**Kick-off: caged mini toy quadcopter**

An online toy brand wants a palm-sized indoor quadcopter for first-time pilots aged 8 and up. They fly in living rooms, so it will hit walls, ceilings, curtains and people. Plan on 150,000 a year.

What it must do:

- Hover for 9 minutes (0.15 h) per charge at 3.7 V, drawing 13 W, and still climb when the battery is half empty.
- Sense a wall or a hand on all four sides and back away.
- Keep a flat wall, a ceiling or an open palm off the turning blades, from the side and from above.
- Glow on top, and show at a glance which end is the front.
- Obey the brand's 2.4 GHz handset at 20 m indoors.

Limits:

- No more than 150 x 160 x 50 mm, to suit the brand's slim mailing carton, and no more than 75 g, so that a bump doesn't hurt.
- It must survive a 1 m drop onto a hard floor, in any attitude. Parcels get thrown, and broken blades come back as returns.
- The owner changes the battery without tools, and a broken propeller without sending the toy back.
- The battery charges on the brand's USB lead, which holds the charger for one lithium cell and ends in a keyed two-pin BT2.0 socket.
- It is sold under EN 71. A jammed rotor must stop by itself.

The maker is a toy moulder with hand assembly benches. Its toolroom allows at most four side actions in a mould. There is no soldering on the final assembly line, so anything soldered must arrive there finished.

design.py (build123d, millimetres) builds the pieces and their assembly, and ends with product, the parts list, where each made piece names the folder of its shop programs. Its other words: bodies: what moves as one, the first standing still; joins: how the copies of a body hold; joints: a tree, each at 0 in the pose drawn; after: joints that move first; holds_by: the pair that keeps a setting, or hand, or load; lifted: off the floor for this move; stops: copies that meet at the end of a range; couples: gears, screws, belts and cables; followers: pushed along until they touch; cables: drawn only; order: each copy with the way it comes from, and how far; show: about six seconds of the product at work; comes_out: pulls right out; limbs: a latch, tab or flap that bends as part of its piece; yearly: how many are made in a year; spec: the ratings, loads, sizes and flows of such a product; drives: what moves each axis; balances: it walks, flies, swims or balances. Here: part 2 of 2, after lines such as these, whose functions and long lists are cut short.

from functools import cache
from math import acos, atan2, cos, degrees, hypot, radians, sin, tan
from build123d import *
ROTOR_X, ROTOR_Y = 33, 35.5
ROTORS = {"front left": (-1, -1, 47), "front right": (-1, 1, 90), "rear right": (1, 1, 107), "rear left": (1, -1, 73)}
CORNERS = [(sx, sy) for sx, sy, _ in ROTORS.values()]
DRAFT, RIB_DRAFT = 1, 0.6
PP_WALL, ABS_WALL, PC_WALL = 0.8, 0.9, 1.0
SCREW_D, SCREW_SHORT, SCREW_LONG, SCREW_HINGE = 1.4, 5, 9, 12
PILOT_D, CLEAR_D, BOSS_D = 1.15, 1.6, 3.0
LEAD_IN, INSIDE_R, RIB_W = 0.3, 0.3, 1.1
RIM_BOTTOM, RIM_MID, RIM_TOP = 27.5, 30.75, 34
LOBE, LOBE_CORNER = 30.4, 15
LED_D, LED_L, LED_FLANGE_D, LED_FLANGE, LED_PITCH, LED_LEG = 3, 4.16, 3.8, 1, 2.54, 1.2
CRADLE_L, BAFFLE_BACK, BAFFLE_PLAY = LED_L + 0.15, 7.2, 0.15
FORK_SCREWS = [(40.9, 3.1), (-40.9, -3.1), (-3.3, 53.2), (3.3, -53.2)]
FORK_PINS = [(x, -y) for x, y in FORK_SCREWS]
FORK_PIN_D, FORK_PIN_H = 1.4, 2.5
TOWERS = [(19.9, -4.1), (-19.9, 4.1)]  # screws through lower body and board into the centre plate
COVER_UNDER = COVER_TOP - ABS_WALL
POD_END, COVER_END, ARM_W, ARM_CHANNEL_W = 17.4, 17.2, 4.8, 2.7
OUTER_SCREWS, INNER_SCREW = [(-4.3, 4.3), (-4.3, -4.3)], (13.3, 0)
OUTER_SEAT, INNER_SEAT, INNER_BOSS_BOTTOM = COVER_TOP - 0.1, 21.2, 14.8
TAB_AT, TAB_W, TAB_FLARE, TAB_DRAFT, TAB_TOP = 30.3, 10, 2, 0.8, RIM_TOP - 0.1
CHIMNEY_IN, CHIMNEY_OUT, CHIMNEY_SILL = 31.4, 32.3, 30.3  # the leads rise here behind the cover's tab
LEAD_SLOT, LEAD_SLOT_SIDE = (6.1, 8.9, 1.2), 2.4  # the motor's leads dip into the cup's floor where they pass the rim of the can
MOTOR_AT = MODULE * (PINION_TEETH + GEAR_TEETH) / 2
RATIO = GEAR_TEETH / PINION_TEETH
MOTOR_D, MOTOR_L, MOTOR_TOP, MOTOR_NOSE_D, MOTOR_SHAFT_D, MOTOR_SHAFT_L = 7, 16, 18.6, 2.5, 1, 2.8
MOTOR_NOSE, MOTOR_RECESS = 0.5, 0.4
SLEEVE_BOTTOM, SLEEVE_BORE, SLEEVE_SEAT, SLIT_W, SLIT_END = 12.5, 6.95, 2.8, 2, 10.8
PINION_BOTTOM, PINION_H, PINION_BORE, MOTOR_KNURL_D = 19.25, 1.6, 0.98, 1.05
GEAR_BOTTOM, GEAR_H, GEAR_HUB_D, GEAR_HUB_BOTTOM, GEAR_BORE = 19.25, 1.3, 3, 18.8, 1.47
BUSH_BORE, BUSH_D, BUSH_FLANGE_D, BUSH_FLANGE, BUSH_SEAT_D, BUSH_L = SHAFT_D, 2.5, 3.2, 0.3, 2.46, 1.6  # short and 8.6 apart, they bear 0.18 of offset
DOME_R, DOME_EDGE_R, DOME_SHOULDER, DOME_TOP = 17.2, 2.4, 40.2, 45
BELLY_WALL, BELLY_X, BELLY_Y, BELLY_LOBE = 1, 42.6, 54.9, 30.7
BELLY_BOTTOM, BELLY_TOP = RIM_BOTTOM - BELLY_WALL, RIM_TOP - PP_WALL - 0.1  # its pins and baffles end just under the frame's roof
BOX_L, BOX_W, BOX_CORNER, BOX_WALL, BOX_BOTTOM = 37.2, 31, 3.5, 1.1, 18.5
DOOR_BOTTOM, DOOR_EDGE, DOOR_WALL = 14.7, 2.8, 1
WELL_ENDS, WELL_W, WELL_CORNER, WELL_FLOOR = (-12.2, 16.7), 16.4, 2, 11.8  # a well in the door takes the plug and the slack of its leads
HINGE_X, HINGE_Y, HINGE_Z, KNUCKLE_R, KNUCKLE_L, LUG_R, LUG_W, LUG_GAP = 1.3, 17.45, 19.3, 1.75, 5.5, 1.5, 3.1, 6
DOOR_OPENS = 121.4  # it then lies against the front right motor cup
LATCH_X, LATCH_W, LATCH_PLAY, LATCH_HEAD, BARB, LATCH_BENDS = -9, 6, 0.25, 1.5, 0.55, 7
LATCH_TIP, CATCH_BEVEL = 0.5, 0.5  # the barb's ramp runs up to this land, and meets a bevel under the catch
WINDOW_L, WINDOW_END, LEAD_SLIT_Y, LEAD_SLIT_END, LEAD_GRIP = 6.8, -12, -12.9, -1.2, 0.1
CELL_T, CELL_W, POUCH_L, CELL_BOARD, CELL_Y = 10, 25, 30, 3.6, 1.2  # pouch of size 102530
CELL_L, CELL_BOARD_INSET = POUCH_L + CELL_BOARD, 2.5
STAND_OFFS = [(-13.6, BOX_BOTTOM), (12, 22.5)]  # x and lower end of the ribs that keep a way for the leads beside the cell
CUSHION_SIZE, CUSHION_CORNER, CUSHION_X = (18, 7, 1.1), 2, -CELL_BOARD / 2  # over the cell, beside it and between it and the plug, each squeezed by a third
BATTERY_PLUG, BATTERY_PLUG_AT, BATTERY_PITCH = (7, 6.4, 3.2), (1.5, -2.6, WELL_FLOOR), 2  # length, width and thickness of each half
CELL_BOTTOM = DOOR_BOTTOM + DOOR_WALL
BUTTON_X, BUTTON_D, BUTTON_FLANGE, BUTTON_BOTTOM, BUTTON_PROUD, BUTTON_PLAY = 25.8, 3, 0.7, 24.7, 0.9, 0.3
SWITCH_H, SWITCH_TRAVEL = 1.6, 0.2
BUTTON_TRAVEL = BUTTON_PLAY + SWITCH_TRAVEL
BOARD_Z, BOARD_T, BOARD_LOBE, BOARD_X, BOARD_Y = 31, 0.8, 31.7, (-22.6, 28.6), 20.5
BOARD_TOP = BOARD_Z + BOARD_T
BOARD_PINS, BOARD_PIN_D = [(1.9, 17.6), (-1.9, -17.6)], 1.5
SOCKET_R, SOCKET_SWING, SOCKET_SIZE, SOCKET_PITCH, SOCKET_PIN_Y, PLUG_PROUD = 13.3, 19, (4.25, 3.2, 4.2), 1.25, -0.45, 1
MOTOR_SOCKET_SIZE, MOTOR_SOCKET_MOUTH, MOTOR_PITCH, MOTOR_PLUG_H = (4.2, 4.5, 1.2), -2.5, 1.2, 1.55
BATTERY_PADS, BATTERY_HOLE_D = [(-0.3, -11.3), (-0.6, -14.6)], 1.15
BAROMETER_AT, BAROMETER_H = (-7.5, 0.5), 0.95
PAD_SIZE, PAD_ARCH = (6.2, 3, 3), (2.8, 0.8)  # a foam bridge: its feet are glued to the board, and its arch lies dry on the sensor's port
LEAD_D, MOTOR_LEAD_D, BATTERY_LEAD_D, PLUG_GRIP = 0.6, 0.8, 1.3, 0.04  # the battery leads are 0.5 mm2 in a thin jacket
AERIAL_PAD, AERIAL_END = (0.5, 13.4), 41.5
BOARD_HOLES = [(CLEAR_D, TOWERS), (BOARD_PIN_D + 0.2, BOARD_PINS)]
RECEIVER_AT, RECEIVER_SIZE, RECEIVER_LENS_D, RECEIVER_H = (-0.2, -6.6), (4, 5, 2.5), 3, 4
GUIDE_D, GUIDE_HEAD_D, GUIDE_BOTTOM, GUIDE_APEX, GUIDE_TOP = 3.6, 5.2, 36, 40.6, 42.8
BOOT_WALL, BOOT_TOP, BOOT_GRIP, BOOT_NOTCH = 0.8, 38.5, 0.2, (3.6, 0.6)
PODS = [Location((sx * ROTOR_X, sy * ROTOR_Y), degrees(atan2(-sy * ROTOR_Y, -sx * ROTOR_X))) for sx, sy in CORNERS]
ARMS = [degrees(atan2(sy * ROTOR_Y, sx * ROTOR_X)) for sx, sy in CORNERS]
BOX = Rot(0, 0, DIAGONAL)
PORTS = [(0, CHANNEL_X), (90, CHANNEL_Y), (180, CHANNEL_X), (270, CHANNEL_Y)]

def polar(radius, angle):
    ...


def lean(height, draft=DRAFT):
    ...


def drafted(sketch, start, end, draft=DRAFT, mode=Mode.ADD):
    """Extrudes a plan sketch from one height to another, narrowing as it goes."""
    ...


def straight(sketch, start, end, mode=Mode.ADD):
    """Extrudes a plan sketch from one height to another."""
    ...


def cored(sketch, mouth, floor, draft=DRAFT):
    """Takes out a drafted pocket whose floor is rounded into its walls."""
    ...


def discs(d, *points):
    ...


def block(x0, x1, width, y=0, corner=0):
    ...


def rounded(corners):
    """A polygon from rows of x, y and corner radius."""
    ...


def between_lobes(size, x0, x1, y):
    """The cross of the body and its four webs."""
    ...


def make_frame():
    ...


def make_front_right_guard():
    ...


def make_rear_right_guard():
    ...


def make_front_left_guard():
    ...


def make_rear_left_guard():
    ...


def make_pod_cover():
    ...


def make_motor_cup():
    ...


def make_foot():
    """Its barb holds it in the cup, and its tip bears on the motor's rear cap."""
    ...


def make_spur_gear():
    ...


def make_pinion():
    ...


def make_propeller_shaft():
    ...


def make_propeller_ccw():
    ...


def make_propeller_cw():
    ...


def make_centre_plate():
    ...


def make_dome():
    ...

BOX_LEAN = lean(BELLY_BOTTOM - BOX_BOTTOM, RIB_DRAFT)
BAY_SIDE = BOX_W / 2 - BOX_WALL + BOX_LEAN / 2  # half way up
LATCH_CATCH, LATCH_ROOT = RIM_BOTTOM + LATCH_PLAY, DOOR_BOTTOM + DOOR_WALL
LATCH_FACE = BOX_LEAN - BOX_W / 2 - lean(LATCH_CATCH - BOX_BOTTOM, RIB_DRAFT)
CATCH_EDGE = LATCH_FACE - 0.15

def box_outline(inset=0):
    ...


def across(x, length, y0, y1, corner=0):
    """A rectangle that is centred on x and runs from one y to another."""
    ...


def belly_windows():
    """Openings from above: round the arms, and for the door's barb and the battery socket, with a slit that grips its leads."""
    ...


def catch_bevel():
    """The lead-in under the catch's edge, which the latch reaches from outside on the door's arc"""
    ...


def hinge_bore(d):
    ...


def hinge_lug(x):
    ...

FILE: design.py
@cache
def make_lower_body():
    with BuildSketch() as cross:
        add(between_lobes(BELLY_LOBE, -BELLY_X, BELLY_X, BELLY_Y))
        fillet([v for v in cross.vertices() if abs(v.X) > BELLY_X - 0.1 or abs(v.Y) > BELLY_Y - 0.1], 1)
        add(BOX * box_outline())
    with BuildPart() as box:
        drafted(box_outline(), BELLY_BOTTOM, BOX_BOTTOM, RIB_DRAFT)
        add([hinge_lug(HINGE_X + side * (LUG_GAP + LUG_W) / 2) for side in (1, -1)])
        cored(box_outline(BOX_WALL - BOX_LEAN), BOX_BOTTOM, BELLY_BOTTOM, RIB_DRAFT)
        for x, bottom in STAND_OFFS:
            drafted(across(x, RIB_W, 0.5 - BOX_W / 2, CELL_Y - CELL_W / 2), BELLY_BOTTOM, bottom, RIB_DRAFT)
        # the door's latch lies flush in this slot, where a finger presses it
        drafted(across(LATCH_X, WINDOW_L - 0.4, -BOX_W, WINDOW_END), BOX_BOTTOM, BELLY_BOTTOM, RIB_DRAFT, Mode.SUBTRACT)
    with BuildPart() as body:
        straight(cross.sketch, BELLY_BOTTOM, RIM_BOTTOM)
        add(BOX * box.part)
        add(belly_windows(), mode=Mode.SUBTRACT)
        add(BOX * catch_bevel(), mode=Mode.SUBTRACT)
        # towers and pins that carry the board, and pins that find the frame
        drafted(discs(BOSS_D + 0.6, *TOWERS), RIM_BOTTOM, BOARD_Z)
        drafted(discs(BOSS_D - 0.6, *BOARD_PINS), RIM_BOTTOM, BOARD_Z)
        for d, points, start, top in ((BOARD_PIN_D, BOARD_PINS, BOARD_Z, BELLY_TOP), (FORK_PIN_D, FORK_PINS, RIM_BOTTOM, RIM_BOTTOM + FORK_PIN_H)):
            straight(discs(d, *points), start, top - LEAD_IN)
            drafted(discs(d, *points), top - LEAD_IN, top, 30)
        straight(discs(CLEAR_D, *TOWERS, *FORK_SCREWS), BELLY_BOTTOM, BOARD_Z, Mode.SUBTRACT)
        # a saddle closes each emitter's cradle, a rib backs its flange, and a baffle with a notch for the leads shuts the web
        web, roof = between_lobes(LOBE + PP_WALL + BAFFLE_PLAY, -BELLY_X, BELLY_X, BELLY_Y), RIM_TOP - PP_WALL
        for angle, behind in PORTS:
            turn, end, baffle = Rot(0, 0, angle), behind - LED_FLANGE - 0.25, behind - BAFFLE_BACK
            drafted(turn * block(behind + 0.4, behind + LED_L - 1, RIB_W), RIM_BOTTOM, RIM_MID - LED_D / 2, RIB_DRAFT)
            drafted(turn * block(end - 3, end, RIB_W), RIM_BOTTOM, RIM_MID - 0.8, RIB_DRAFT)
            drafted(turn * block(baffle - RIB_W / 2, baffle + RIB_W / 2, 10) & web, RIM_BOTTOM, BELLY_TOP, RIB_DRAFT)
            straight(turn * block(baffle - RIB_W, baffle + RIB_W, 2 * LEAD_D + 0.2), roof - LEAD_D - 0.15, roof, Mode.SUBTRACT)
        # collar that guides the power button and stops the finger
        straight(discs(BUTTON_D + 0.25 + 2 * ABS_WALL, (BUTTON_X, 0)), BELLY_BOTTOM, BUTTON_BOTTOM + BUTTON_PROUD)
        straight(discs(BUTTON_D + 0.25, (BUTTON_X, 0)), BUTTON_BOTTOM, RIM_BOTTOM, Mode.SUBTRACT)
    return body.part


def well_outline(wall=0):
    return block(WELL_ENDS[0] - wall, WELL_ENDS[1] + wall, WELL_W + 2 * wall, CELL_Y, WELL_CORNER + wall)


@cache
def make_battery_door():
    with BuildSketch(Plane.YZ.offset(HINGE_X)) as knuckle:
        add(discs(2 * KNUCKLE_R, (HINGE_Y, HINGE_Z)))
        add(rounded([(HINGE_Y, HINGE_Z), (HINGE_Y - KNUCKLE_R, HINGE_Z), (HINGE_Y - KNUCKLE_R, BOX_BOTTOM), (BOX_W / 2 - 0.8, BOX_BOTTOM),
                     (BOX_W / 2 - 0.9, LATCH_ROOT + 0.8), (HINGE_Y + 0.35, HINGE_Z - KNUCKLE_R + 0.08)]))
    rim, top = BOX_LEAN - BOX_W / 2, LATCH_CATCH + LATCH_HEAD
    latch = rounded([(rim + DOOR_WALL, BOX_BOTTOM), (LATCH_FACE + DOOR_WALL - 0.02, top), (LATCH_FACE + DOOR_WALL - LATCH_TIP, top),
                     (CATCH_EDGE - BARB, LATCH_CATCH + 0.3), (CATCH_EDGE - BARB, LATCH_CATCH), (LATCH_FACE, LATCH_CATCH), (rim, BOX_BOTTOM)])
    with BuildPart() as arm:
        extrude(Plane.YZ.offset(LATCH_X) * latch, amount=LATCH_W, both=True)
        drafted(across(LATCH_X, LATCH_W, -BOX_W, 0), BOX_BOTTOM, RIM_TOP, RIB_DRAFT, Mode.INTERSECT)
    with BuildPart() as hollow:
        straight(box_outline(BOX_LEAN + DOOR_WALL), LATCH_ROOT, BOX_BOTTOM)
        fillet(hollow.edges().group_by(Axis.Z)[0], DOOR_EDGE - DOOR_WALL)
    with BuildPart() as well:
        drafted(well_outline(DOOR_WALL), LATCH_ROOT + 0.5, WELL_FLOOR - DOOR_WALL)
        fillet(well.edges().group_by(Axis.Z)[0], DOOR_WALL + INSIDE_R)
    with BuildPart() as door:
        straight(box_outline(BOX_LEAN), DOOR_BOTTOM, BOX_BOTTOM)
        fillet(door.edges().group_by(Axis.Z)[0], DOOR_EDGE)
        extrude(knuckle.sketch, amount=KNUCKLE_L / 2, both=True)
        add(well.part)
        add(hollow.part, mode=Mode.SUBTRACT)
        cored(well_outline(), LATCH_ROOT + 0.5, WELL_FLOOR)
        add(hinge_bore(CLEAR_D), mode=Mode.SUBTRACT)
        # two slits in the rim let the latch bend from the floor up
        for side in (1, -1):
            straight(across(LATCH_X + side * (LATCH_W + 1) / 2, 1, -BOX_W, rim + DOOR_EDGE + 0.2), DOOR_BOTTOM, BOX_BOTTOM, Mode.SUBTRACT)
        add(arm.part)
    return door.part


@cache
def make_power_button():
    r, top, flange = BUTTON_D / 2, BOARD_Z - SWITCH_H - BUTTON_PLAY, RIM_BOTTOM + ABS_WALL
    section = rounded([(0, BUTTON_BOTTOM), (r, BUTTON_BOTTOM, 0.5), (r, RIM_BOTTOM), (r + BUTTON_FLANGE, RIM_BOTTOM),
                       (r + BUTTON_FLANGE, flange), (1, flange), (0.9, top), (0, top)])
    with BuildPart() as button:
        revolve(Plane.XZ * section, Axis.Z)
    return button.part


# ---------------------------------------------------------------- board and pads

def socket_places():
    """The emitters' sockets, each beside its web."""
    return [Location((*polar(SOCKET_R, angle + SOCKET_SWING), BOARD_TOP), angle + SOCKET_SWING + 90) for angle, _ in PORTS]


def motor_socket_places():
    """Each lies beside its chimney, with its mouth turned away from it."""
    return [Location((*polar(SOCKET_R, angle + SOCKET_SWING), BOARD_TOP), angle + SOCKET_SWING + 180) for angle in ARMS]


def board_outline():
    with BuildSketch() as outline:
        add(between_lobes(BOARD_LOBE, *BOARD_X, BOARD_Y))
        for pod in PODS:
            add(pod * block(TAB_AT, CHIMNEY_OUT + 0.4, ARM_W + 2, corner=0.6), mode=Mode.SUBTRACT)
    return outline.sketch


def socket_pins():
    return [tuple((place * Pos(side * SOCKET_PITCH / 2, SOCKET_PIN_Y)).position)[:2] for place in socket_places() for side in (-1, 1)]


@cache
def make_main_board():
    with BuildPart() as board:
        straight(board_outline(), 0, BOARD_T)
        for d, points in (*BOARD_HOLES, (0.5, socket_pins()), (BATTERY_HOLE_D, BATTERY_PADS), (0.6, [AERIAL_PAD])):
            straight(discs(d, *points), 0, BOARD_T, Mode.SUBTRACT)
    return board.part


def make_battery_cushion():
    length, width, thick = CUSHION_SIZE
    with BuildPart() as cushion:
        straight(block(-length / 2, length / 2, width, corner=CUSHION_CORNER), 0, thick)
    return cushion.part


def pad_outline():
    (length, height, _), (span, rise) = PAD_SIZE, PAD_ARCH
    half = [(span / 2, rise, 0.3), (span / 2, 0, 0), (length / 2, 0, 0), (length / 2, height, 0.8)]
    return half + [(-x, y, r) for x, y, r in half[::-1]]


def make_barometer_pad():
    with BuildPart() as pad:
        straight(rounded(pad_outline()), 0, PAD_SIZE[2])
    return pad.part


@cache
def make_light_guide():
    """Level light enters the head from any side, and the polished cone in its top reflects it down the stem."""
    r, head, mouth, neck = GUIDE_D / 2, GUIDE_HEAD_D / 2, GUIDE_TOP - GUIDE_APEX, GUIDE_APEX - 0.2
    section = rounded([(0, GUIDE_BOTTOM), (r - LEAD_IN, GUIDE_BOTTOM), (r, GUIDE_BOTTOM + LEAD_IN), (r, BOOT_TOP), (r + lean(neck - BOOT_TOP), neck),
                       (head, neck), (head - lean(GUIDE_TOP - neck), GUIDE_TOP), (mouth, GUIDE_TOP), (0, GUIDE_APEX)])
    with BuildPart() as guide:
        revolve(Plane.XZ * section, Axis.Z)
    return guide.part


def receiver_outline(margin=0, corner=0):
    length, width, _ = RECEIVER_SIZE
    return block(-length / 2 - margin, length / 2 + margin, width + 2 * margin, corner=corner)


@cache
def make_receiver_boot():
    roof = BOARD_TOP + RECEIVER_SIZE[2]
    with BuildPart() as boot:
        drafted(receiver_outline(BOOT_WALL, BOOT_WALL), BOARD_TOP, roof + BOOT_WALL)
        drafted(discs(GUIDE_D + 2 * BOOT_WALL), roof + BOOT_WALL, BOOT_TOP)
        # pocket that grips the receiver, with notches for its legs; room for its lens; seat for the light guide
        straight(receiver_outline(-BOOT_GRIP / 2), BOARD_TOP, roof, Mode.SUBTRACT)
        drafted(receiver_outline(-BOOT_GRIP / 2), BOARD_TOP + LEAD_IN, BOARD_TOP, -30, Mode.SUBTRACT)
        straight(block(-5, 5, BOOT_NOTCH[0]), BOARD_TOP, BOARD_TOP + BOOT_NOTCH[1], Mode.SUBTRACT)
        straight(discs(RECEIVER_LENS_D + 0.1), roof, GUIDE_BOTTOM, Mode.SUBTRACT)
        straight(discs(GUIDE_D - BOOT_GRIP), GUIDE_BOTTOM, BOOT_TOP, Mode.SUBTRACT)
    return boot.part


# ---------------------------------------------------------------- bought parts

def make_motor_can():
    with BuildPart() as can:
        straight(discs(MOTOR_D), -MOTOR_L, 0)
        fillet(can.edges().sort_by(Axis.Z)[-1], 0.4)
        straight(discs(MOTOR_NOSE_D), 0, MOTOR_NOSE)
        straight(discs(MOTOR_D - 1), -MOTOR_L, MOTOR_RECESS - MOTOR_L, Mode.SUBTRACT)
        straight(discs(MOTOR_SHAFT_D + 0.06), 2 - MOTOR_L, 1, Mode.SUBTRACT)
    return can.part


def make_motor_shaft():
    with BuildPart() as shaft:
        straight(discs(MOTOR_SHAFT_D), 2.2 - MOTOR_L, PINION_BOTTOM - MOTOR_TOP)
        straight(discs(MOTOR_KNURL_D), PINION_BOTTOM - MOTOR_TOP, MOTOR_SHAFT_L)
        chamfer(shaft.edges().sort_by(Axis.Z)[-1], 0.1)
    return shaft.part


def make_bush():
    with BuildPart() as bush:
        straight(discs(BUSH_FLANGE_D), -BUSH_FLANGE, 0)
        straight(discs(BUSH_D), 0, BUSH_L)
        chamfer(bush.edges().sort_by(Axis.Z)[-1], 0.15)
        straight(discs(BUSH_BORE), -BUSH_FLANGE, BUSH_L, Mode.SUBTRACT)
    return bush.part


def make_screw(length):
    r = SCREW_D / 2
    section = rounded([(0, -length), (0.15, -length), (r, 1.1 - length), (r, 0), (1.35, 0), (1.35, 0.65), (0.95, 1.15), (0, 1.15)])
    with BuildPart() as screw:
        revolve(Plane.XZ * section, Axis.Z)
        straight(block(-0.75, 0.75, 0.35) + block(-0.175, 0.175, 1.5), 0.5, 1.2, Mode.SUBTRACT)
    return screw.part


def make_emitter():
    """3 mm round LED with cropped legs; its flange bears on z = 0."""
    r, flange = LED_D / 2, LED_FLANGE_D / 2
    section = rounded([(0, -LED_FLANGE), (flange, -LED_FLANGE), (flange, 0), (r, 0), (r, LED_L, r - 0.05), (0, LED_L)])
    with BuildPart() as led:
        revolve(Plane.XZ * section, Axis.Z)
        for side in (1, -1):
            straight(block(-0.25, 0.25, 0.5, side * LED_PITCH / 2), -LED_FLANGE, -LED_FLANGE - LED_LEG)
    return led.part


def make_cell():
    with BuildPart() as cell:
        straight(block(-CELL_L / 2, POUCH_L - CELL_L / 2, CELL_W), 0, CELL_T)
        fillet(cell.edges().filter_by(Axis.X), 2.2)
        fillet(cell.faces().sort_by(Axis.X)[0].edges(), 1.2)
    return cell.part


def make_cell_protection():
    with BuildPart() as board:
        straight(block(CELL_L / 2 - CELL_BOARD, CELL_L / 2, CELL_W - 2 * CELL_BOARD_INSET), CELL_BOARD_INSET, CELL_T - CELL_BOARD_INSET)
        fillet(board.faces().sort_by(Axis.X)[-1].edges(), 0.8)
    return board.part


def battery_nose(grip=0):
    """One corner is cut off, so that the plug goes in one way only."""
    _, width, thick = BATTERY_PLUG
    half, low, high = width / 2 - 0.6 + grip / 2, 0.5 - grip / 2, thick - 0.5 + grip / 2
    return Plane.YZ * rounded([(-half, low), (half, low), (half, high - 0.7), (half - 0.7, high), (-half, high)])


def make_battery_socket():
    length, width, thick = BATTERY_PLUG
    with BuildPart() as socket:
        straight(block(0, length, width), 0, thick)
        extrude(battery_nose(), amount=4.2, dir=(1, 0, 0), mode=Mode.SUBTRACT)
    return socket.part


def make_battery_plug():
    length, width, thick = BATTERY_PLUG
    with BuildPart() as plug:
        straight(block(-length, 0, width), 0, thick)
        extrude(battery_nose(PLUG_GRIP), amount=4, dir=(1, 0, 0))
    return plug.part


def motor_plug_section(grip=0):
    width, length, _ = MOTOR_SOCKET_SIZE
    body = across(0, width - 1 + grip, MOTOR_SOCKET_MOUTH + 0.5 - grip / 2, MOTOR_SOCKET_MOUTH + length - 0.7 + grip / 2)
    return body + across(0, 2 * MOTOR_PITCH, MOTOR_SOCKET_MOUTH, 0)


def make_motor_socket():
    """Two-pin Pico-EZmate header: the plug is pressed in from above, and its leads leave level through the mouth."""
    width, length, high = MOTOR_SOCKET_SIZE
    with BuildPart() as socket:
        straight(across(0, width, MOTOR_SOCKET_MOUTH, MOTOR_SOCKET_MOUTH + length), 0, high)
        straight(motor_plug_section(), 0.25, high, Mode.SUBTRACT)
    return socket.part


def make_motor_plug():
    with BuildPart() as plug:
        straight(motor_plug_section(PLUG_GRIP), 0.25, MOTOR_PLUG_H)
    return plug.part


def plug_section(grip=0):
    length, width, _ = SOCKET_SIZE
    return block(0.5 - length / 2, length / 2 - 0.5, width - 1 + grip) + block(-0.4, 0.4, 1, 0.5 - width / 2)


def make_socket():
    """Two-pin upright header of the 1.25 mm series, with a slot for the plug's key."""
    length, width, high = SOCKET_SIZE
    with BuildPart() as socket:
        straight(block(-length / 2, length / 2, width), 0, high)
        straight(plug_section(), 1.2, high, Mode.SUBTRACT)
        straight(discs(0.35, *[(side * SOCKET_PITCH / 2, SOCKET_PIN_Y) for side in (-1, 1)]), -BOARD_T - 1, 0)
    return socket.part


def make_plug():
    length, width, high = SOCKET_SIZE
    with BuildPart() as plug:
        straight(plug_section(PLUG_GRIP), 1.2, high)
        straight(block(-length / 2, length / 2, width - 1), high, high + PLUG_PROUD)
    return plug.part


def make_switch_body():
    """Surface-mount tactile switch, hanging from z = 0."""
    with BuildPart() as switch:
        straight(block(-1.5, 1.5, 2.5), 0, 0.4 - SWITCH_H)
        straight(discs(1.6), -0.6, -SWITCH_H, Mode.SUBTRACT)
    return switch.part


def make_switch_plunger():
    with BuildPart() as plunger:
        straight(discs(1.5), -0.6 - SWITCH_TRAVEL, -SWITCH_H)
    return plunger.part


def make_barometer():
    with BuildPart() as sensor:
        straight(block(-1.25, 1.25, 2), 0, BAROMETER_H)
    return sensor.part


def make_receiver():
    """Surface-mount remote-control receiver that looks up through a round lens."""
    length, _, high = RECEIVER_SIZE
    with BuildPart() as receiver:
        straight(receiver_outline(), 0, high)
        straight(discs(RECEIVER_LENS_D), high, RECEIVER_H)
        fillet(receiver.edges().sort_by(Axis.Z)[-1], RECEIVER_LENS_D / 2 - 0.2)
        for side in (1, -1):
            straight(block(-length / 2 - 1.5, length / 2 + 1.5, 0.5, side * 1.27), 0, 0.3)
    return receiver.part


# ---------------------------------------------------------------- assembly

UPSIDE_DOWN = Rot(180, 0, 0)
MOTOR_PLACES = [pod * Pos(MOTOR_AT, 0, MOTOR_TOP) for pod in PODS]
CELL_PLACE = BOX * Pos(0, CELL_Y, CELL_BOTTOM)
PLUG_PLACE = BOX * Pos(*BATTERY_PLUG_AT)
HINGE_SEAT = HINGE_X + LUG_GAP / 2 + LUG_W - lean(BELLY_BOTTOM - HINGE_Z, RIB_DRAFT)


def rotor_place(name, turned=True):
    sx, sy, angle = ROTORS[name]
    return Location((sx * ROTOR_X, sy * ROTOR_Y), angle if turned else 0)


if __name__ == "__main__":
    short_screw, long_screw = make_screw(SCREW_SHORT), make_screw(SCREW_LONG)
    assembly = Compound(children=[
        Location() * make_frame(),  # Frame-1
        Location() * make_lower_body(),  # Lower body-1
        BOX * make_battery_door(),  # Battery door-1
        BOX * Pos(HINGE_SEAT, HINGE_Y, HINGE_Z) * Rot(0, 90, 0) * make_screw(SCREW_HINGE),  # Hinge screw-1
        Location() * make_centre_plate(),  # Centre plate-1
        Location() * make_dome(),  # Dome-1
        rotor_place("front left", False) * make_front_left_guard(),  # Front left guard-1
        rotor_place("front right", False) * make_front_right_guard(),  # Front right guard-1
        rotor_place("rear right", False) * make_rear_right_guard(),  # Rear right guard-1
        rotor_place("rear left", False) * make_rear_left_guard(),  # Rear left guard-1
        *[rotor_place(name) * make_propeller_ccw() for name in ("front left", "rear right")],  # Propeller CCW
        *[rotor_place(name) * make_propeller_cw() for name in ("front right", "rear left")],  # Propeller CW
        *[pod * make_pod_cover() for pod in PODS],  # Pod cover
        *[pod * make_motor_cup() for pod in PODS],  # Motor cup
        *[pod * Pos(MOTOR_AT, 0) * make_foot() for pod in PODS],  # Foot
        *[pod * make_propeller_shaft() for pod in PODS],  # Propeller shaft
        *[pod * make_spur_gear() for pod in PODS],  # Spur gear
        *[pod * Pos(MOTOR_AT, 0, PINION_BOTTOM) * make_pinion() for pod in PODS],  # Pinion
        *[place * make_motor_can() for place in MOTOR_PLACES],  # Motor can
        *[place * make_motor_shaft() for place in MOTOR_PLACES],  # Motor shaft
        *[pod * Pos(0, 0, SLEEVE_BOTTOM) * make_bush() for pod in PODS],  # Lower bush
        *[pod * Pos(0, 0, COVER_UNDER) * make_bush() for pod in PODS],  # Upper bush
        *[pod * Pos(*INNER_SCREW, INNER_SEAT) * short_screw for pod in PODS],  # Short screw
        *[Pos(x, y, BELLY_BOTTOM) * UPSIDE_DOWN * short_screw for x, y in FORK_SCREWS],  # Short screw
        *[pod * Pos(u, w, OUTER_SEAT) * long_screw for pod in PODS for u, w in OUTER_SCREWS],  # Long screw
        *[Pos(x, y, BELLY_BOTTOM) * UPSIDE_DOWN * long_screw for x, y in TOWERS],  # Long screw
        *[Rot(0, 0, angle) * Pos(behind, 0, RIM_MID) * Rot(0, 90, 0) * make_emitter() for angle, behind in PORTS],  # Infrared emitter
        Pos(0, 0, BOARD_Z) * make_main_board(),  # Main board-1
        *[place * make_motor_socket() for place in motor_socket_places()],  # Motor socket
        *[place * make_motor_plug() for place in motor_socket_places()],  # Motor plug
        *[place * make_socket() for place in socket_places()],  # Socket
        *[place * make_plug() for place in socket_places()],  # Plug
        Pos(*BAROMETER_AT, BOARD_TOP) * make_barometer(),  # Barometer-1
        Pos(*BAROMETER_AT, BOARD_TOP) * Pos(0, PAD_SIZE[2] / 2) * Rot(90, 0, 0) * make_barometer_pad(),  # Barometer pad-1
        Pos(*RECEIVER_AT, BOARD_TOP) * make_receiver(),  # Infrared receiver-1
        Pos(*RECEIVER_AT) * make_receiver_boot(),  # Receiver boot-1
        Pos(*RECEIVER_AT) * make_light_guide(),  # Light guide-1
        Pos(BUTTON_X, 0, BOARD_Z) * make_switch_body(),  # Power switch-1
        Pos(BUTTON_X, 0, BOARD_Z) * make_switch_plunger(),  # Switch plunger-1
        Pos(BUTTON_X, 0) * make_power_button(),  # Power button-1
        BOX * Pos(CUSHION_X, CELL_Y, BELLY_BOTTOM - CUSHION_SIZE[2]) * make_battery_cushion(),  # Battery cushion-1
        BOX * Pos(CUSHION_X, BAY_SIDE, BOX_BOTTOM + CUSHION_SIZE[1] / 2) * Rot(90 + RIB_DRAFT, 0, 0) * make_battery_cushion(),  # Battery cushion-2
        BOX * Pos(*BATTERY_PLUG_AT[:2], CELL_BOTTOM) * UPSIDE_DOWN * make_battery_cushion(),  # Battery cushion-3
        CELL_PLACE * make_cell(),  # Cell-1
        CELL_PLACE * make_cell_protection(),  # Cell protection board-1
        PLUG_PLACE * make_battery_socket(),  # Battery socket-1
        PLUG_PLACE * make_battery_plug(),  # Battery plug-1
    ])


# ---------------------------------------------------------------- product

TEAL, LIME, GREY = "#123f48 plastic", "translucent #93c62a plastic", "#8d8987 plastic"
MOTOR = ("coreless motor 7 x 16, knurled shaft 1 x 2.8, 3.7 V, 81000 rpm, 0.6 ohm, 1.6 A, "
         "in pairs: clockwise from the shaft end (red plus, blue minus) and anticlockwise (white plus, black minus)")
CELL = "lithium polymer pouch cell 102530, 3.7 V, 700 mAh, 15 C, with protection board and thermistor"
BUSH = "flanged sintered bush 1.5 x 2.5 x 1.9, flange 3.2 x 0.3"
SWITCH = "tactile switch 3 x 2.5 x 1.6, surface mount, 1.5 N"
MADE = {"Frame": ("PP", TEAL), "Lower body": ("ABS", TEAL), "Battery door": ("ABS", TEAL), "Centre plate": ("ABS", TEAL), "Dome": ("PC", LIME),
        "Front left guard": ("PA6", TEAL), "Front right guard": ("PA6", TEAL), "Rear right guard": ("PA6", TEAL), "Rear left guard": ("PA6", TEAL),
        "Propeller CCW": ("PP", LIME), "Propeller CW": ("PP", LIME), "Pod cover": ("ABS", GREY), "Motor cup": ("PP", TEAL), "Foot": ("TPE", "black rubber"),
        "Propeller shaft": ("cold-heading steel C10C", "steel"), "Spur gear": ("acetal (POM)", "white plastic"), "Pinion": ("PA6", "black plastic"),
        "Power button": ("ABS", GREY), "Main board": ("FR4", "green"), "Battery cushion": ("foam", "black rubber"), "Barometer pad": ("foam", "black rubber"),
        "Light guide": ("PC", "clear"), "Receiver boot": ("TPE", "black rubber")}

PIECES = {name: {"folder": name.lower().replace(" ", "_"), "material": material, "finish": finish} for name, (material, finish) in MADE.items()} | {
    "Motor can": {"bought": MOTOR, "material": "steel, nickel plated", "finish": "nickel", "grams": 2.6},
    "Motor shaft": {"bought": MOTOR, "material": "stainless steel", "finish": "steel", "grams": 0.1},
    "Lower bush": {"bought": BUSH, "material": "sintered bronze", "finish": "bronze", "grams": 0.05},
    "Upper bush": {"bought": BUSH, "material": "sintered bronze", "finish": "bronze", "grams": 0.05},
    "Short screw": {"bought": f"TAPPING {SCREW_D}x{SCREW_SHORT}"},
    "Long screw": {"bought": f"TAPPING {SCREW_D}x{SCREW_LONG}"},
    "Hinge screw": {"bought": f"TAPPING {SCREW_D}x{SCREW_HINGE}"},
    "Infrared emitter": {"bought": "infrared LED 3 mm, 940 nm, 1.4 V 100 mA", "material": "epoxy", "finish": "black plastic", "grams": 0.08},
    "Infrared receiver": {"bought": "infrared receiver IRM-H638T, 38 kHz, 2.7 to 5.5 V", "material": "epoxy", "finish": "black plastic", "grams": 0.1},
    "Motor socket": {"bought": "board socket Pico-EZmate, 2 pins, 1.2 mm pitch, 3 A", "material": "LCP, gilded bronze", "finish": "black plastic", "grams": 0.03},
    "Motor plug": {"bought": "keyed crimp plug Pico-EZmate, 2 pins, 1.2 mm pitch, 3 A", "material": "LCP, gilded bronze", "finish": "black plastic", "grams": 0.03},
    "Socket": {"bought": "board socket, 2 pins, 1.25 mm pitch, upright, 1 A", "material": "nylon, tinned brass", "finish": "white plastic", "grams": 0.06},
    "Plug": {"bought": "keyed crimp plug, 2 pins, 1.25 mm pitch, 1 A", "material": "nylon, tinned bronze", "finish": "white plastic", "grams": 0.04},
    "Barometer": {"bought": "barometric sensor BMP280, 1.7 to 3.6 V", "material": "steel lid on laminate", "finish": "steel", "grams": 0.01},
    "Power switch": {"bought": SWITCH, "material": "steel and nylon", "finish": "steel", "grams": 0.02},
    "Switch plunger": {"bought": SWITCH, "material": "nylon", "finish": "black plastic", "grams": 0.01},
    "Cell": {"bought": CELL, "material": "foil pouch, lithium polymer", "finish": "silver foil", "grams": 15},
    "Cell protection board": {"bought": CELL, "material": "circuit board under polyimide tape", "finish": "yellow tape", "grams": 0.7},
    "Battery socket": {"bought": "battery lead socket BT2.0, 2 round pins, keyed, 9 A, 15 A peak", "material": "nylon, gilded brass", "finish": "white plastic", "grams": 0.25},
    "Battery plug": {"bought": "battery lead plug BT2.0, 2 round pins, keyed, 9 A, 15 A peak", "material": "nylon, gilded brass", "finish": "white plastic", "grams": 0.25},
}

PROPELLERS = ["Propeller CCW-1", "Propeller CW-1", "Propeller CCW-2", "Propeller CW-2"]
GUARDS = [f"{name.capitalize()} guard-1" for name in ROTORS]
NUMBERED = list(enumerate(ROTORS, 1))
UP, DOWN = [0, 0, 1], [0, 0, -1]


def at(place, *point):
    return [round(v, 3) for v in (place * Pos(*point)).position]


def copies(name, first, last):
    return [f"{name}-{n}" for n in range(first, last + 1)]


def put(names, way, travel):
    return {"put": names if isinstance(names, list) else [names], "from": way, "travel": travel}


def lead(points, colour, d=LEAD_D, on_cell=0):
    """A wire through points, of which so many at its start move with the cell."""
    ways = [Vector(points[min(k + 1, len(points) - 1)]) - Vector(points[max(k - 1, 0)]) for k in range(len(points))]
    through = [["cell" if k < on_cell else "frame", point, [round(v, 3) for v in way.normalized()]] for k, (point, way) in enumerate(zip(points, ways))]
    return {"d": d, "finish": f"{colour} plastic", "through": through}


def motor_lead(pod, socket, side):
    """From the rear cap through the cup's slot, up beside the can, round the inner screw boss, along the arm, up the chimney, and in a loop into the plug."""
    w, pin = MOTOR_LEAD_D / 2 + 0.06, -side * MOTOR_PITCH / 2
    rows = [(6.2, 2.3, 2.8), (6.55, LEAD_SLOT_SIDE, 2.2), (7.5, LEAD_SLOT_SIDE, 1.85), (8.6, 2.35, 2.25),
            (9.15, 1.75, 3.2), (9.45, 1, 4.7), (9.6, w, 7), (9.6, w, 11), (9.65, w, 15.5),
            (9.9, w, 17.9), (10.7, 0.9, 19.2), (12, 1.7, 19.4), (13.4, 2, 19.3), (15.2, 1.1, 19.2), (17.4, w, 19.1),
            (22, w, 19.7), (26, w, 21.6), (28.8, w, 24.1), (30.3, w, 26.5), (30.85, w, 28.5), (30.95, w, 31.5), (31.7, w, 33.8)]
    loop = [(-1.4 - side * 0.2, 4.8 - side * 0.45, 3.8), (pin - 0.3, 3 - side * 0.2, 5.3), (pin, 0.4, 5.8), (pin, -2.6, 5.7),
            (pin, -4.3, 5), (pin, -5, 3.3), (pin, -4.3, 1.6), (pin, MOTOR_SOCKET_MOUTH, 0.9)]
    return [at(pod, u, -side * w, z) for u, w, z in rows] + [at(socket, *point) for point in loop]


def emitter_lead(angle, behind, socket, side):
    """From the LED's leg through the baffle's notch, along the web, over the board, and in a half turn under the dome down into a plug."""
    w, baffle, notch, over = LEAD_D / 2 + 0.03, behind - BAFFLE_BACK, RIM_TOP - PP_WALL - LEAD_D / 2 - 0.07, (BOARD_TOP + RIM_TOP - PP_WALL) / 2
    plug = Vector(at(socket, -side * SOCKET_PITCH / 2, 0, SOCKET_SIZE[2] + PLUG_PROUD))
    rows = [(behind - LED_FLANGE - LED_LEG, LED_PITCH / 2, RIM_MID), (behind - 3.6, 0.9, RIM_MID + 0.7), (baffle + 1.8, 0.4, notch - 0.25), (baffle + 0.5, w, notch),
            (baffle - 1, w, notch), (22, w, over), (18.2, w, over), (16.4, w, over + 0.7), (15.7, w, over + 2.4), (15.7, w, plug.Z)]
    points = [at(Rot(0, 0, angle), r, side * w, z) for r, w, z in rows]
    half = (Vector(points[-1]) - plug) / 2
    return points + [at(Pos(plug + half * (1 + along)), 0, 0, half.length * up) for along, up in (polar(1, turn) for turn in range(30, 181, 30))]


def cell_lead(side):
    """From the protection board along the door's well, and in a half turn to the plug: 35 and 40 long."""
    (x, y, floor), (length, _, thick) = BATTERY_PLUG_AT, BATTERY_PLUG
    z, end, out, back = floor + thick / 2, POUCH_L / 2, 6.8 - side * 0.75, y + side * BATTERY_PITCH / 2
    turn = [(x - length + dx, (out + back) / 2 + dy, z) for dx, dy in (polar((out - back) / 2, angle) for angle in range(90, 271, 30))]
    return [at(BOX, *point) for point in [(end, out, CELL_BOTTOM + CELL_BOARD_INSET), (end - 0.6, out, z + 2.3), (end - 2.8, out, z + 0.5), (end - 6, out, z), *turn]]


def socket_lead(side, pad):
    """From the socket round the cell's end, along its side and through the slit to the board; 35 lie free, so both halves come out to the fingers."""
    (x, y, floor), (length, _, thick) = BATTERY_PLUG_AT, BATTERY_PLUG
    z, end, slit, off = floor + thick / 2, POUCH_L / 2, LEAD_SLIT_END - 2, side * (BATTERY_LEAD_D / 2 + 0.05)
    rows = [(x + length, y + side * BATTERY_PITCH / 2, z), (11.5, y - 0.1 + off * 1.1, z + 0.1), (end - 1 + off * 0.7, -4 + off * 0.7, z + 1.1), (end + off, -6.5, 16.6),
            (end + 0.1 + off, -10.1, 17.7), (end - 1.3 + off * 0.7, -12.6 - off * 0.7, 18.9 - off * 0.3), (10, LEAD_SLIT_Y - off * 0.6, 19.8 - off),
            (3.5 - off * 0.7, LEAD_SLIT_Y, 21.2 - off), (-0.5 - off, LEAD_SLIT_Y, 23.8 - off * 0.6), (slit - off * 1.35, LEAD_SLIT_Y, BELLY_BOTTOM + BELLY_WALL / 2),
            (slit - 2 - off * 1.3, -12.3 - off * 0.1, RIM_BOTTOM + 1.4)]
    points = [at(BOX, *point) for point in rows]
    return points + [[round((a + 2 * b) / 3, 3) for a, b in zip(points[-1], pad)] + [BOARD_Z - 1.6], [*pad, BOARD_Z]]


def aerial():
    """A quarter wave of wire that lies in the hollow web on the right."""
    x, y = AERIAL_PAD
    low = RIM_BOTTOM + 1.4
    return [[x, y, BOARD_Z], [x - 0.3, y + 0.6, low + 0.7], [x - 0.7, y + 2.4, low], [x - 0.7, y + 6, low], [0, AERIAL_END, low]]


# The gears turn the sense round: anticlockwise rotors (1) take the clockwise motors, and clockwise rotors (-1) the anticlockwise ones; plus is on pin 1
COLOURS = {1: ("red", "blue"), -1: ("white", "black")}
# N m at the propeller flat out (1.6 A) and at the drivers' limit (2.5 A). With 0.09 ohm in the supply and as much in each branch, a half-charged
# cell turns the rotors at 14900 rpm for 94 g in all, and a full one gives 108 g. It hovers at 12300 rpm, with 0.7 W of heat in each winding.
RATED_TORQUE, PEAK_TORQUE, TOP_RPM = 0.0018, 0.0029, 15000
ON_BOARD = [*copies("Motor socket", 1, 4), *copies("Socket", 1, 4), "Barometer-1", "Infrared receiver-1"]
TURNS = lambda *turns: {name: 360 * count for name, count in zip(ROTORS, turns)}

product = {
    "name": "Caged toy quadcopter with infrared avoidance",
    "yearly": 150000,
    "pieces": PIECES,
    "balances": True,
    "bodies": {"frame": ["Frame-1"], "door": ["Battery door-1"], "button": ["Power button-1"], "plunger": ["Switch plunger-1"],
               "cell": ["Cell-1", "Cell protection board-1", "Battery cushion-3", "Battery plug-1", "Battery socket-1"]}
    | {f"{name} rotor": [f"Propeller shaft-{n}", f"Spur gear-{n}", PROPELLERS[n - 1]] for n, name in NUMBERED}
    | {f"{name} armature": [f"Motor shaft-{n}", f"Pinion-{n}"] for n, name in NUMBERED},
    # Gears and propellers sit on knurls and the guards' pegs are beaded; bushes and motors are shut in endwise by flanges, lips and ribs.
    # The emitters are laid in their cradles while the frame is on its back, and the lower body shuts them in.
    "joins": [[a, b, "press"] for n, _ in NUMBERED for a, b in (
        (f"Lower bush-{n}", "Frame-1"), (f"Upper bush-{n}", f"Pod cover-{n}"), (f"Motor can-{n}", "Frame-1"), (f"Pinion-{n}", f"Motor shaft-{n}"),
        (f"Spur gear-{n}", f"Propeller shaft-{n}"), (PROPELLERS[n - 1], f"Propeller shaft-{n}"), (GUARDS[n - 1], "Frame-1"))]
    + [[f"Foot-{n}", f"Motor cup-{n}", "snap"] for n, _ in NUMBERED]
    # their contacts' springs hold the plugs
    + [[f"{plug}-{n}", f"{socket}-{n}", "press"] for n, _ in NUMBERED for plug, socket in (("Motor plug", "Motor socket"), ("Plug", "Socket"))]
    + [["Battery plug-1", "Battery socket-1", "press"], ["Receiver boot-1", "Infrared receiver-1", "press"], ["Light guide-1", "Receiver boot-1", "press"]]
    + [[name, "Main board-1", "solder"] for name in [*ON_BOARD, "Power switch-1"]]
    + [["Barometer pad-1", "Main board-1", "glue"], ["Battery cushion-3", "Cell-1", "glue"]] + [[name, "Lower body-1", "glue"] for name in copies("Battery cushion", 1, 2)],
    "joints": [{"name": name + motor, "type": "hinge", "on": "frame", "moves": f"{name} {body}", "at": at(pod, u, 0, GEAR_BOTTOM), "axis": [0, 0, sx * sy]}
               for name, pod, (sx, sy) in zip(ROTORS, PODS, CORNERS) for motor, body, u in (("", "rotor", 0), (" motor", "armature", MOTOR_AT))]
    + [{"name": "door", "type": "hinge", "on": "frame", "moves": "door", "at": at(BOX, 0, HINGE_Y, HINGE_Z), "axis": at(BOX, 1, 0, 0), "range": [0, DOOR_OPENS],
        "after": {"latch": LATCH_BENDS}, "holds_by": ["Battery door-1", "Lower body-1"], "lifted": True},
       # the cell comes out with the joined plug, which is then parted in the hands for charging
       {"name": "cell", "type": "slide", "on": "frame", "moves": "cell", "at": at(CELL_PLACE, 0, 0, 0), "axis": DOWN, "range": [0, CELL_T + 0.5], "comes_out": True,
        "after": {"door": DOOR_OPENS}, "holds_by": ["Cell-1", "Battery cushion-2"], "lifted": True},
       # the button falls back by its weight, and the plunger by the switch's own spring
       {"name": "button", "type": "slide", "on": "frame", "moves": "button", "at": [BUTTON_X, 0, RIM_BOTTOM], "axis": UP,
        "range": [0, BUTTON_TRAVEL], "holds_by": "hand"},
       {"name": "plunger", "type": "slide", "on": "frame", "moves": "plunger", "at": [BUTTON_X, 0, BOARD_Z - SWITCH_H], "axis": UP, "range": [0, SWITCH_TRAVEL]}],
    "followers": [{"joint": "plunger", "between": ["Switch plunger-1", "Power button-1"], "toward": -1}],
    "limbs": [{"name": "latch", "of": "Battery door-1",
               "box": [[LATCH_X - LATCH_W / 2 - 0.2, CATCH_EDGE - 1, LATCH_ROOT + 0.1], [LATCH_X + LATCH_W / 2 + 0.2, LATCH_FACE + DOOR_EDGE, LATCH_CATCH + LATCH_HEAD + 0.2]],
               "at": at(BOX, LATCH_X, LATCH_FACE + DOOR_EDGE / 2, LATCH_ROOT), "axis": at(BOX, -1, 0, 0), "range": [0, LATCH_BENDS]}],
    "stops": [{"joint": "door", "at": 0, "between": ["Battery door-1", "Lower body-1"]},
              {"joint": "door", "at": DOOR_OPENS, "between": ["Battery door-1", "Motor cup-2"]},
              {"joint": "button", "at": 0, "between": ["Power button-1", "Lower body-1"]},
              {"joint": "button", "at": BUTTON_TRAVEL, "between": ["Power button-1", "Switch plunger-1"]},
              {"joint": "plunger", "at": SWITCH_TRAVEL, "between": ["Switch plunger-1", "Power switch-1"]}],
    "couples": [{"follows": f"{name} motor", "drive": name, "ratio": -RATIO, "between": [f"Pinion-{n}", f"Spur gear-{n}"]} for n, name in NUMBERED],
    "drives": [{"joint": name, "by": [f"Motor can-{n}", f"Motor shaft-{n}"], "rated": RATED_TORQUE, "peak": PEAK_TORQUE, "speed": 6 * TOP_RPM, "brake": False}
               for n, name in NUMBERED],
    # Rails: VBAT, 3.7 V from the cell through its protection board, the plug and the 8 A fuse F1: 3.5 A in hover, 6.4 A flat out,
    # and 10 A for moments with all four drivers at their limit; +2V8 from VBAT through main switch Q10 and regulator U5, 60 mA.
    # Motors 1 to 4: VBAT and low-side MOSFETs Q1 to Q4 (5 milliohms) with 2 A freewheel diodes; two AWG 28 leads each, along the arm to the 3 A sockets J1 to J4.
    # Each MOSFET has a 25 milliohm shunt. At 2.5 A comparator U8 ends the pulse through the timer's clear input; after 0.2 s of that, U1 stops all motors.
    # Emitters 1 to 4: VBAT, 33 ohms and MOSFETs Q6 to Q9, bursts of 55 to 85 mA; two leads each, along the web to sockets J5 to J8.
    # Black is the cathode, on pin 1, and yellow the anode, on pin 2. Their receiver is U6, under the light guide.
    # Controller U1, inertial sensor U2, barometer U3, radio U4 and the lights are on the board; pull-downs hold all low-side MOSFETs off in reset.
    # Power switch SW1 toggles latch U7, which opens Q10 without the controller: all gate drive goes with +2V8, so it cuts the motors and every other load but 1 uA.
    # There are no brakes, encoders or fans.
    "cables": [lead(motor_lead(pod, socket, side), colour, MOTOR_LEAD_D)
               for pod, socket, (sx, sy) in zip(PODS, motor_socket_places(), CORNERS) for side, colour in zip((1, -1), COLOURS[sx * sy])]
    + [lead(emitter_lead(*place, socket, side), colour) for place, socket in zip(PORTS, socket_places()) for side, colour in ((1, "black"), (-1, "yellow"))]
    + [lead(cell_lead(side), colour, BATTERY_LEAD_D, len(cell_lead(side))) for side, colour in ((-1, "red"), (1, "black"))]
    + [lead(socket_lead(side, pad), colour, BATTERY_LEAD_D, 7) for side, pad, colour in zip((-1, 1), BATTERY_PADS, ("red", "black"))]
    + [lead(aerial(), "white")],
    "order": [
        put("Frame-1", UP, 30),
        put(copies("Lower bush", 1, 4), DOWN, 10),
        *(step for n, _ in NUMBERED for step in (
            {"group": f"motor {n}", "steps": [{"put": [f"Motor can-{n}", f"Motor shaft-{n}"]}, put(f"Pinion-{n}", UP, 6)]},
            put(f"@motor {n}", DOWN, 15),
            {"group": f"spindle {n}", "steps": [{"put": [f"Propeller shaft-{n}"]}, put(f"Spur gear-{n}", UP, 14)]},
            put(f"@spindle {n}", UP, 26),
            {"group": f"cover {n}", "steps": [{"put": [f"Pod cover-{n}"]}, put(f"Upper bush-{n}", DOWN, 8)]},
            put(f"@cover {n}", UP, 20),
            {"group": f"cup {n}", "steps": [{"put": [f"Motor cup-{n}"]}, put(f"Foot-{n}", DOWN, 6)]},
            put(f"@cup {n}", DOWN, 20),
            put([f"Short screw-{n}", *copies("Long screw", 2 * n - 1, 2 * n)], UP, 24))),
        {"group": "board", "steps": [{"put": ["Main board-1"]}, put(ON_BOARD, UP, 8), put(["Power switch-1", "Switch plunger-1"], DOWN, 5),
                                     put(["Barometer pad-1", "Receiver boot-1"], UP, 8), put("Light guide-1", UP, 8)]},
        {"group": "pack", "steps": [{"put": ["Cell-1", "Cell protection board-1"]}, put("Battery cushion-3", DOWN, 5)]},
        # the socket hangs on the board's leads, and has passed the latch's window with them; here it is plugged and laid on the cell
        {"group": "battery leads", "steps": [{"put": ["Battery socket-1"]}, put("Battery plug-1", at(BOX, -1, 0, 0), 8)]},
        # the door is hung while the belly is on the bench, where a straight driver reaches its screw
        {"group": "belly", "steps": [{"put": ["Lower body-1"]}, put("Power button-1", UP, 10), put("@board", UP, 10), put("Battery cushion-1", DOWN, 15),
                                     {"put": ["Battery cushion-2"], "path": [at(BOX, 0, -2, 0), [0, 0, -15]]}, put("@pack", DOWN, 15), put("@battery leads", DOWN, 10),
                                     put("Battery door-1", DOWN, 20), put("Hinge screw-1", at(BOX, 1, 0, 0), 50)]},
        # the emitters lie loose in their cradles, so the frame stays on its back from here until the belly is screwed on
        put(copies("Infrared emitter", 1, 4), DOWN, 22),
        put("@belly", DOWN, 45),
        put(copies("Short screw", 5, 8), DOWN, 34),
        put([*copies("Motor plug", 1, 4), *copies("Plug", 1, 4)], UP, 12),
        put(PROPELLERS, UP, 20),
        put("Dome-1", UP, 12),
        put("Centre plate-1", UP, 16),
        put(copies("Long screw", 9, 10), DOWN, 38),
        put(GUARDS, UP, 20),
    ],
    "show": [{"move": {"button": BUTTON_TRAVEL}, "seconds": 0.3}, {"move": {"button": 0}, "seconds": 0.2}, {"light": True, "seconds": 0.5},
             {"move": TURNS(2, 2, 2, 2), "seconds": 1.5},
             {"move": TURNS(7, 7, 7, 7), "seconds": 1.5, "steady": True},
             {"move": TURNS(11, 9, 11, 9), "seconds": 1, "steady": True},  # yaw
             {"move": TURNS(15, 13, 13, 11), "seconds": 1, "steady": True}],
    "spec": {"size": [130, 140, DOME_TOP], "grams": 59, "volts": 3.7, "watts": 13, "run_hours": 0.15},
}
